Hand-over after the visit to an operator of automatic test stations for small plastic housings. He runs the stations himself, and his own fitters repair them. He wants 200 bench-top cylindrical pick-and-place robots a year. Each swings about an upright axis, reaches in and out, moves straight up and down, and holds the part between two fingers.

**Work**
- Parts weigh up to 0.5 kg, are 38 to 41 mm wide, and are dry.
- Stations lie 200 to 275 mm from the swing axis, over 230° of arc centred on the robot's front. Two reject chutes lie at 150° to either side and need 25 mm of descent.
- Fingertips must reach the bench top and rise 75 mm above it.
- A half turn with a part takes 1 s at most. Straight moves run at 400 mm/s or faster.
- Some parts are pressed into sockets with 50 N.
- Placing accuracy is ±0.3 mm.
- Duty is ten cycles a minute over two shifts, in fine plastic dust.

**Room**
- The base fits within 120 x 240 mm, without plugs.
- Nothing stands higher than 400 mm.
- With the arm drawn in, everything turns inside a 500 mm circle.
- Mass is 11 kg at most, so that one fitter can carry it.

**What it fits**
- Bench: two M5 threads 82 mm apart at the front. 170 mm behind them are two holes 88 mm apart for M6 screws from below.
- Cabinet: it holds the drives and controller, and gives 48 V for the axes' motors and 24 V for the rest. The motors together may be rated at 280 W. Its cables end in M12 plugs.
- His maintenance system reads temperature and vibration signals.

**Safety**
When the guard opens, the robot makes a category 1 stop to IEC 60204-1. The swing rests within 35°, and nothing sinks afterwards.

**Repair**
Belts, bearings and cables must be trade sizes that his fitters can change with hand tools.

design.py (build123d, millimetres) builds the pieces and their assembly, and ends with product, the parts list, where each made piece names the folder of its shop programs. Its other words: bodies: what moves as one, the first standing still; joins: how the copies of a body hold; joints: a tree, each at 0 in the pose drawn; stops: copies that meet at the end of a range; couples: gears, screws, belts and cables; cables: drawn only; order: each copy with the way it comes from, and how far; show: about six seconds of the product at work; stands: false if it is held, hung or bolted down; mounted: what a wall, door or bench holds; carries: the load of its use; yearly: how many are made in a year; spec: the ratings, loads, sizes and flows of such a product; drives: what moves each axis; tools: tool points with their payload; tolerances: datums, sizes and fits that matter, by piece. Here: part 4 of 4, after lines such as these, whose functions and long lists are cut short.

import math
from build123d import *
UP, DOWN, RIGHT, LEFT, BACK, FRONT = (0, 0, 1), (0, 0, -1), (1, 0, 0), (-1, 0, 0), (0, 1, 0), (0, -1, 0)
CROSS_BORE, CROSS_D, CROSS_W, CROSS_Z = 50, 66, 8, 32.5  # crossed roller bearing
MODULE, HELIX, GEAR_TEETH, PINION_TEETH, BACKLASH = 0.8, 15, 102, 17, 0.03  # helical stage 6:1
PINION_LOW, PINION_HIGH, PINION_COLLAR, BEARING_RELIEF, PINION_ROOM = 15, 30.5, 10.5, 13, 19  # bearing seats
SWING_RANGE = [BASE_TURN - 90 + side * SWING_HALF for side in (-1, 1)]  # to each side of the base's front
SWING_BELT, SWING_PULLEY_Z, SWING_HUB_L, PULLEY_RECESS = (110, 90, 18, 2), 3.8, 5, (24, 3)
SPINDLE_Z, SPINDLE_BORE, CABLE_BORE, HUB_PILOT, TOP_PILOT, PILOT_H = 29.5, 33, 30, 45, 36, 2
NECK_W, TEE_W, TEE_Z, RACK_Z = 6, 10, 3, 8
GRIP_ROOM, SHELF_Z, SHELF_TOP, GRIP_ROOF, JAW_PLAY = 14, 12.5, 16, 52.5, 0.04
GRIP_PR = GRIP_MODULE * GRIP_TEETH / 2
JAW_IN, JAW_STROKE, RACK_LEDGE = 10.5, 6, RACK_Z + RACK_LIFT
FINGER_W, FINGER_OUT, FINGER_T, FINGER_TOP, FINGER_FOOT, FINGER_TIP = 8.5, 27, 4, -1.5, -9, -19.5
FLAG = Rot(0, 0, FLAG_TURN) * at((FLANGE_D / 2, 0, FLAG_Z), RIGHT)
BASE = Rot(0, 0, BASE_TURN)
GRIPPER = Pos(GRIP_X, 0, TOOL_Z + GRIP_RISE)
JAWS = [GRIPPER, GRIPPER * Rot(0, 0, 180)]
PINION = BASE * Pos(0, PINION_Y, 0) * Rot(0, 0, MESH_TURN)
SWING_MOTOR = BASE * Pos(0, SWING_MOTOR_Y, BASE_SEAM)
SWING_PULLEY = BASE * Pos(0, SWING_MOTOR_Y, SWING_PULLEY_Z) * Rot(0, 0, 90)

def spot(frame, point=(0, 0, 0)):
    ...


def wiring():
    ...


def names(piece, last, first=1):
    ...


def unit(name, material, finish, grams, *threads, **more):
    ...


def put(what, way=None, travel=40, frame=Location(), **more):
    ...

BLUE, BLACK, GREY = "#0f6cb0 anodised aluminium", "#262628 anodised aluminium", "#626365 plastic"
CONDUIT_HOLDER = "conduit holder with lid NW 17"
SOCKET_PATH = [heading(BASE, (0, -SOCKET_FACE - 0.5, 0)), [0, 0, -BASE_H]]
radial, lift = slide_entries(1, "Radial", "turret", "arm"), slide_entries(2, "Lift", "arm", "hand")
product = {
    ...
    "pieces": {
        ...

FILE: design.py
        "Conduit clip": unit(CONDUIT_HOLDER, "PA6", GREY, 6), "Conduit clip lid": unit(CONDUIT_HOLDER, "PA6", GREY, 3)},
    "bodies": {
        "base": ["Base lower-1", "Base upper-1"],
        "turret": ["Spindle-1", "Table bearing inner-1", "Home magnet-1", "Hollow gear-1", *names("Gear screw", 6), "Slip ring rotor-1", "Hub ring-1", *names("Ring screw", 6),
                   "Manifold cover-1", *names("Manifold cover screw", 2), *names("Power plug", 2), *names("Signal plug", 3), *names("Encoder plug", 2),
                   "Hub disc-1", *names("Disc screw", 4), *names("Hub dowel", 2), "Manifold-1", "Saddle-1", *names("Saddle screw", 4), *names("Saddle dowel", 2),
                   "Slide dowel-1", *names("Profile clamp", 4), *names("Clamp screw", 8), *names("Conduit fitting", 4), "Radial conduit-1", *radial["fixed"]],
        "arm": [*radial["moving"], "Adapter plate-1", *names("Adapter screw", 4), *names("Adapter dowel", 2), *names("Profile clamp", 6, 5), *names("Clamp screw", 12, 9),
                "Slide dowel-2", *lift["fixed"], "Conduit fitting-5", "Lead clip-1", *names("Blanking screw", 2)],
        "hand": [*lift["moving"], "Conduit clip-1", "Conduit clip lid-1", "Conduit clip screw-1", "Gripper adapter-1", *names("Gripper adapter screw", 4), *names("Gripper dowel", 2),
                 "Gripper body-1", *names("Gripper screw", 2), "Gripper motor-1", *names("Gripper motor screw", 2), "Front lid-1", "Rear lid-1", *names("Lid screw", 11),
                 "Sealed screw-1", "Gripper board-1", *names("Gripper board screw", 2), "Grommet-1"],
        "front jaw": ["Jaw-1", "Finger-1", "Finger pad-1", *names("Finger screw", 2)],
        "rear jaw": ["Jaw-2", "Finger-2", "Finger pad-2", *names("Finger screw", 4, 3)],
        "grip pinion": ["Gripper motor shaft-1", "Gripper pinion-1", "Gripper pinion clip-1"],
        "swing pinion": ["Pinion shaft-1", *names("Pinion bearing inner", 2), "Pinion pulley-1", "Pinion key-1", *names("Pinion set screw", 2)],
        "swing rotor": ["Swing motor shaft-1", "Swing pulley-1", *names("Swing set screw", 2)],
        **radial["bodies"], **lift["bodies"]},
    # Every screw, both lock nuts and the threads of ball nuts, rods and rod ends are set with thread locker, which is not listed as glue
    # Seal, wipers, wrapped bushes, sleeve and grommet are sold oversize for their seats, and drawn as fitted
    "joins": [
        ["Label-1", "Base upper-1", "glue"], ["Table seal-1", "Bearing retainer-1", "press"], ["Home magnet-1", "Spindle-1", "glue"],
        ["Lead sleeve-1", "Base upper-1", "press"], ["Stop pin-1", "Stop block-1", "press"], ["Stop block-1", "Base lower-1", "rests"],
        *[[buffer, "Base lower-1", "glue"] for buffer in names("Stop buffer", 2)],  # by their outer ends only
        *[[plug, "Manifold-1", "glue"] for plug in names("Power plug", 2) + names("Signal plug", 3) + names("Encoder plug", 2)],  # a bead of silicone on their ears
        *[[ring, "Pinion shaft-1", "press"] for ring in names("Pinion bearing inner", 2)],
        *[[pin, seat, "press"] for piece, seat in (("Base dowel", "Base lower-1"), ("Hub dowel", "Hub ring-1"), ("Saddle dowel", "Manifold-1"),
                                                   ("Adapter dowel", "Front plate-1"), ("Gripper dowel", "Gripper adapter-1")) for pin in names(piece, 2)],
        *radial["joins"], *lift["joins"], ["Lead clip-1", "Lift body-1", "clamp"],
        ["Slide dowel-1", "Saddle-1", "press"], ["Slide dowel-2", "Adapter plate-1", "press"],
        ["Conduit fitting-1", "Radial conduit-1", "clamp"], ["Conduit fitting-4", "Radial conduit-1", "clamp"],
        ["Finger pad-1", "Finger-1", "glue"], ["Finger pad-2", "Finger-2", "glue"], ["Grommet-1", "Gripper body-1", "press"]],
    # The robot works behind a guard. The last 17 mm of lift need a table's edge.
    # Keep-out zone in the controller: more than 130 degrees from the base's front (swing under -176 or over 84), over its tail and plugs, the lift stays within 30.
    "joints": [
        {"name": "swing", "type": "hinge", "on": "base", "moves": "turret", "at": [0, 0, CROSS_Z + CROSS_W / 2], "axis": UP, "range": SWING_RANGE},
        *radial["joints"], *lift["joints"],
        {"name": "grip", "type": "slide", "on": "hand", "moves": "front jaw", "at": spot(JAWS[0], (0, -JAW_IN, RACK_Z)), "axis": BACK, "range": [0, JAW_STROKE]},
        {"name": "rear jaw", "type": "slide", "on": "hand", "moves": "rear jaw", "at": spot(JAWS[1], (0, -JAW_IN, RACK_Z)), "axis": FRONT, "range": [0, JAW_STROKE]},
        {"name": "grip pinion", "type": "hinge", "on": "hand", "moves": "grip pinion", "at": spot(GRIPPER, (0, 0, SHELF_TOP)), "axis": UP},
        {"name": "swing pinion", "type": "hinge", "on": "base", "moves": "swing pinion", "at": spot(PINION, (0, 0, PINION_HIGH)), "axis": UP},
        {"name": "swing rotor", "type": "hinge", "on": "base", "moves": "swing rotor", "at": spot(SWING_MOTOR), "axis": UP}],
    "stops": [
        *[{"joint": "swing", "at": end, "between": ["Hollow gear-1", "Stop pin-1"]} for end in SWING_RANGE], *radial["stops"], *lift["stops"],
        {"joint": "grip", "at": 0, "between": ["Jaw-1", "Front lid-1"]}, {"joint": "grip", "at": JAW_STROKE, "between": ["Finger-1", "Finger-2"]}],
    "couples": [
        {"follows": "swing pinion", "drive": "swing", "ratio": -GEAR_TEETH / PINION_TEETH, "between": ["Pinion shaft-1", "Hollow gear-1"]},
        {"follows": "swing rotor", "drive": "swing pinion", "ratio": SWING_BELT[1] / SWING_BELT[2], "between": ["Swing pulley-1", "Pinion pulley-1"], "belt": "Swing belt-1"},
        *radial["couples"], *lift["couples"],
        {"follows": "grip pinion", "drive": "grip", "ratio": math.degrees(1 / GRIP_PR), "between": ["Gripper pinion-1", "Jaw-1"]},
        {"follows": "rear jaw", "drive": "grip pinion", "ratio": math.radians(GRIP_PR), "between": ["Jaw-2", "Gripper pinion-1"]}],
    "drives": [
        # 0.2 N m, and 0.4 at the drive's limit, through 5:1 and 6:1 at 92 %; stretched out with its payload (0.25 kg m2, 15 times the rotor's share)
        # it reaches its speed within 55 degrees
        {"joint": "swing", "by": ["Swing motor-1", "Swing motor shaft-1"], "rated": 5.5, "peak": 11, "speed": 360, "brake": False},
        *radial["drives"], *lift["drives"],
        # 0.35 N m on a pitch radius of 3.6 mm gives 49 N on each rack; the greased guides leave 32 N at each finger.
        # The pads (friction 0.8) hold 51 N and 0.16 N m; the payload asks 11.5 N and 0.1 N m at full reach and speed
        {"joint": "grip", "by": ["Gripper motor-1", "Gripper motor shaft-1"], "rated": 64, "peak": 64, "speed": 18, "brake": False}],
    "tools": [{"on": "Gripper body-1", "at": spot(GRIPPER, (0, 0, (FINGER_FOOT + FINGER_TIP) / 2)), "payload_kg": 0.5}],
    # Supplies, servo drives, controller and stop button stand in a cabinet of their own; the cables end at the base's sockets.
    # Rails: 48 V, 16 A from the cabinet's supply, through a fuse and the stop contactor, to the three servo drives
    #        24 V, 2 A from the cabinet's supply, for brakes (0.3 A each) and, behind a 0.5 A fuse, sensors (10 mA each) and gripper (0.2 A)
    #        5 V, 0.2 A from each drive, for its encoder; 3.3 V, 1 mA from the monitor board's regulator
    # All that goes to the arm passes the slip ring (motors on 8 rings of 5 A, the rest on 24 of 2 A) and a plug in the manifold; no cable twists
    # Swing motor (1.7 A, peak 3.4): drive 1, Power socket-3, 4 x 0.34 mm2; its encoder: drive 1, Encoder socket-1, 4 x 0.08 mm2; both leads plug into the motor
    # Radial motor (2.8 A, peak 5) and brake: drive 2 and its brake output, Power socket-1, Power plug-1, 4 x 0.5 + 2 x 0.14 mm2
    # Lift motor (2.8 A, peak 5) and brake: drive 3 and its brake output, Power socket-2, Power plug-2, 4 x 0.5 + 2 x 0.14 mm2
    # Their encoders: drives 2 and 3, Encoder socket-1, Encoder plug-1 and -2, 4 x 0.14 mm2 and screen each
    # Home sensor and both slot sensors (Signal plug-1 and -2): 3 x 0.08 mm2 each to the monitor board, on by Signal socket-1 to three inputs of the controller
    # Temperature and vibration sensors: on the monitor board, by Signal socket-1 to four analogue inputs
    # Gripper motor: the gripper board's bridge, two cores, held to a mean of 0.11 A (0.6 W, 30 K warm when it grips without end); 24 V, 0 V, open and close come
    #        by Signal socket-1, the monitor board and Signal plug-3, 4 x 0.08 mm2; the monitor board divides the controller's 24 V commands to 4.1 V
    # Stop button and guard (IEC 60204-1 category 1): the drives brake at peak torque, the swing within 27 degrees and 0.15 s; after 0.3 s a safety relay opens
    #        the contactor and the torque-off inputs, and takes the 24 V from the brakes, which close; the gripper keeps its hold
    # Swing's braking relay: whenever drive 1 is off or loses power it drops and shorts the motor through three resistors, which stop the arm within 55 degrees
    "cables": wiring(),
    "order": [
        put("Base lower-1"), put(names("Base dowel", 2), UP), put("Eccentric seal-1", UP),
        {"group": "swing stop", "steps": [put("Stop block-1"), put("Stop pin-1", UP)]}, put(names("Stop buffer", 2), UP), put("@swing stop", UP),
        {"group": "swing motor", "steps": [
            put(["Swing motor-1", "Swing motor shaft-1"]), put("Motor plate-1", DOWN), put(names("Swing motor screw", 4), DOWN),
            put("Swing pulley-1", DOWN), put("Swing set screw-1", RIGHT, frame=SWING_PULLEY), put("Swing set screw-2", BACK, frame=SWING_PULLEY)]},
        # both bearings are pressed on by their inner rings, and then slide into the eccentric
        {"group": "pinion", "steps": [
            put("Pinion shaft-1"), put(["Pinion bearing outer-1", "Pinion bearing inner-1"], UP), put(["Pinion bearing outer-2", "Pinion bearing inner-2"], DOWN),
            put("Eccentric-1", DOWN), put("Pinion key-1", RIGHT, frame=PINION)]},
        {"group": "gear pair", "steps": [put("Hollow gear-1"), put("@pinion", BACK, frame=BASE)]},
        {"group": "table", "steps": [
            put("Base upper-1"), put(["Table bearing outer-1", "Table bearing inner-1"], UP), put("Bearing retainer-1", UP), put(names("Retainer screw", 8), UP),
            put("Table seal-1", UP), put("Spindle-1", UP), put("Home magnet-1", UP, frame=FLAG),
            put("Pinion shim-1", DOWN), put("@gear pair", DOWN), put(names("Gear screw", 6), DOWN),
            put(names("Eccentric washer", 2), DOWN), put(names("Eccentric screw", 2), DOWN),
            put(["Signal socket-1", "Power socket-3"], path=SOCKET_PATH), put(names("Socket nut", 5, 4), BACK, frame=BASE),
            put(names("P-clip screw", 2), UP), put(names("P-clip", 2), DOWN), put(names("P-clip nut", 2), DOWN),
            put("@swing motor", DOWN), put(names("Motor plate screw", 4), DOWN)]},
        put("@table", UP), put(names("Base screw", 4), UP), put("Label-1", FRONT, frame=BASE),
        put("Lead sleeve-1", UP), put("Home sensor-1", UP), put(names("Home screw", 2), UP),
        put("Pinion pulley-1", DOWN), put("Pinion set screw-1", RIGHT, 26, PINION), put("Pinion set screw-2", BACK, 27, PINION),
        put("Swing belt-1", in_place="wound"), put(names("Cable guide", 2), DOWN), put(names("Guide screw", 4), DOWN),
        # the slip ring and the three lower sockets are wired on the bench as one loom
        put(["Slip ring-1", "Slip ring rotor-1"], DOWN, 90), put(names("Slip ring screw", 4), DOWN),
        put(["Encoder socket-1", *names("Power socket", 2)], path=SOCKET_PATH), put(names("Socket nut", 3), BACK, frame=BASE),
        put("Monitor board-1", DOWN), put(names("Monitor screw", 2), DOWN), put("Base hatch-1", DOWN), put(names("Hatch screw", 6), DOWN),
        put("Hub ring-1", UP), put(names("Hub dowel", 2), UP), put(names("Ring screw", 6), UP), put("Hub disc-1", UP), put(names("Disc screw", 4), UP),
        put("Manifold-1", UP), put(names("Signal plug", 3), UP), put(names("Power plug", 2), UP), put(names("Encoder plug", 2), UP),
        put(names("Saddle dowel", 2), UP), put("Saddle-1", UP), put(names("Saddle screw", 4), UP, 50),
        *radial["order"], put("Slide dowel-1", UP), put("@radial slide", UP, 80),
        put(["Profile clamp-1", "Profile clamp-3"], BACK), put(["Profile clamp-2", "Profile clamp-4"], FRONT, 50), put(names("Clamp screw", 8), UP, 70),
        put(names("Adapter dowel", 2), RIGHT), put("Adapter plate-1", RIGHT), put(names("Adapter screw", 4), RIGHT),
        *lift["order"], put("Slide dowel-2", RIGHT), put("@lift slide", RIGHT, 80),
        put("Profile clamp-5", FRONT), put("Profile clamp-6", BACK), put(names("Clamp screw", 12, 9), RIGHT, 80),
        put(names("Blanking screw", 2), FRONT), put("Lead clip-1", FRONT),
        put("Gripper adapter-1", RIGHT), put(names("Gripper adapter screw", 4), RIGHT), put(names("Gripper dowel", 2), RIGHT),
        {"group": "rear lid", "steps": [put("Rear lid-1"), put("Gripper board-1", FRONT), put(names("Gripper board screw", 2), FRONT)]},
        {"group": "gripper", "steps": [
            put("Gripper body-1"), put(["Gripper motor-1", "Gripper motor shaft-1"], UP, 55), put(names("Gripper motor screw", 2), DOWN),
            put("Jaw-1", FRONT), put("Jaw-2", BACK), put("Gripper pinion-1", DOWN), put("Gripper pinion clip-1", path=[[0, -4, 0], [0, 0, -20]]), put("Grommet-1", UP),
            put("@rear lid", BACK), put(names("Lid screw", 6), BACK), put("Front lid-1", FRONT), put([*names("Lid screw", 11, 7), "Sealed screw-1"], FRONT),
            put(names("Finger", 2), DOWN), put(names("Finger screw", 4), DOWN), put(names("Finger pad", 2), DOWN)]},
        put("@gripper", RIGHT), put(names("Gripper screw", 2), RIGHT), put("Conduit clip-1", RIGHT), put("Conduit clip screw-1", RIGHT, 50),
        put("Conduit bracket-1", FRONT), put(names("Bracket screw", 2), FRONT), put("Conduit bracket-2", LEFT), put(names("Bracket screw", 4, 3), LEFT),
        put(names("Conduit fitting", 4), UP, 90), put("Conduit fitting-5", LEFT), put("Radial conduit-1", UP, 60),
        # the arm's cables are fed down their conduits, small plug first, and plugged in through the manifold's window
        put("Conduit clip lid-1", RIGHT), put("Manifold cover-1", DOWN, 20), put(names("Manifold cover screw", 2), DOWN, 20)],
    "show": [
        {"move": {"swing": -125, "radial": 100}, "seconds": 1.2}, {"move": {"lift": 70}, "seconds": 0.6}, {"move": {"grip": JAW_STROKE}, "seconds": 0.4},
        {"move": {"lift": 0, "radial": 20}, "seconds": 0.7}, {"move": {"swing": 50, "radial": 70}, "seconds": 1.4}, {"move": {"lift": 70}, "seconds": 0.6},
        {"move": {"grip": 0}, "seconds": 0.4}, {"move": {"lift": 0}, "seconds": 0.5}, {"move": {"swing": 0, "radial": 0}, "seconds": 0.9}],
    "carries": [{"on": names("Finger", 2), "newtons": 10}],  # the payload, lifted at 1 g
    "tolerances": {piece: {"features": [{"at": [CROSS_BORE / 2, 0, (SPINDLE_Z + CROSS_Z) / 2], "size": size}]} for piece, size in (("Spindle", "h6"), ("Hollow gear", "H6"))},
    "stands": False,
    "mounted": ["Base lower-1"],
    "spec": {"grams": 9000, "volts": 48, "watts": 280, "mates": [["Base lower-1", "M6"]],
             "loads": [{"on": "Gripper body-1", "newtons": 50, "way": UP}]},  # pressing a part into its place
}
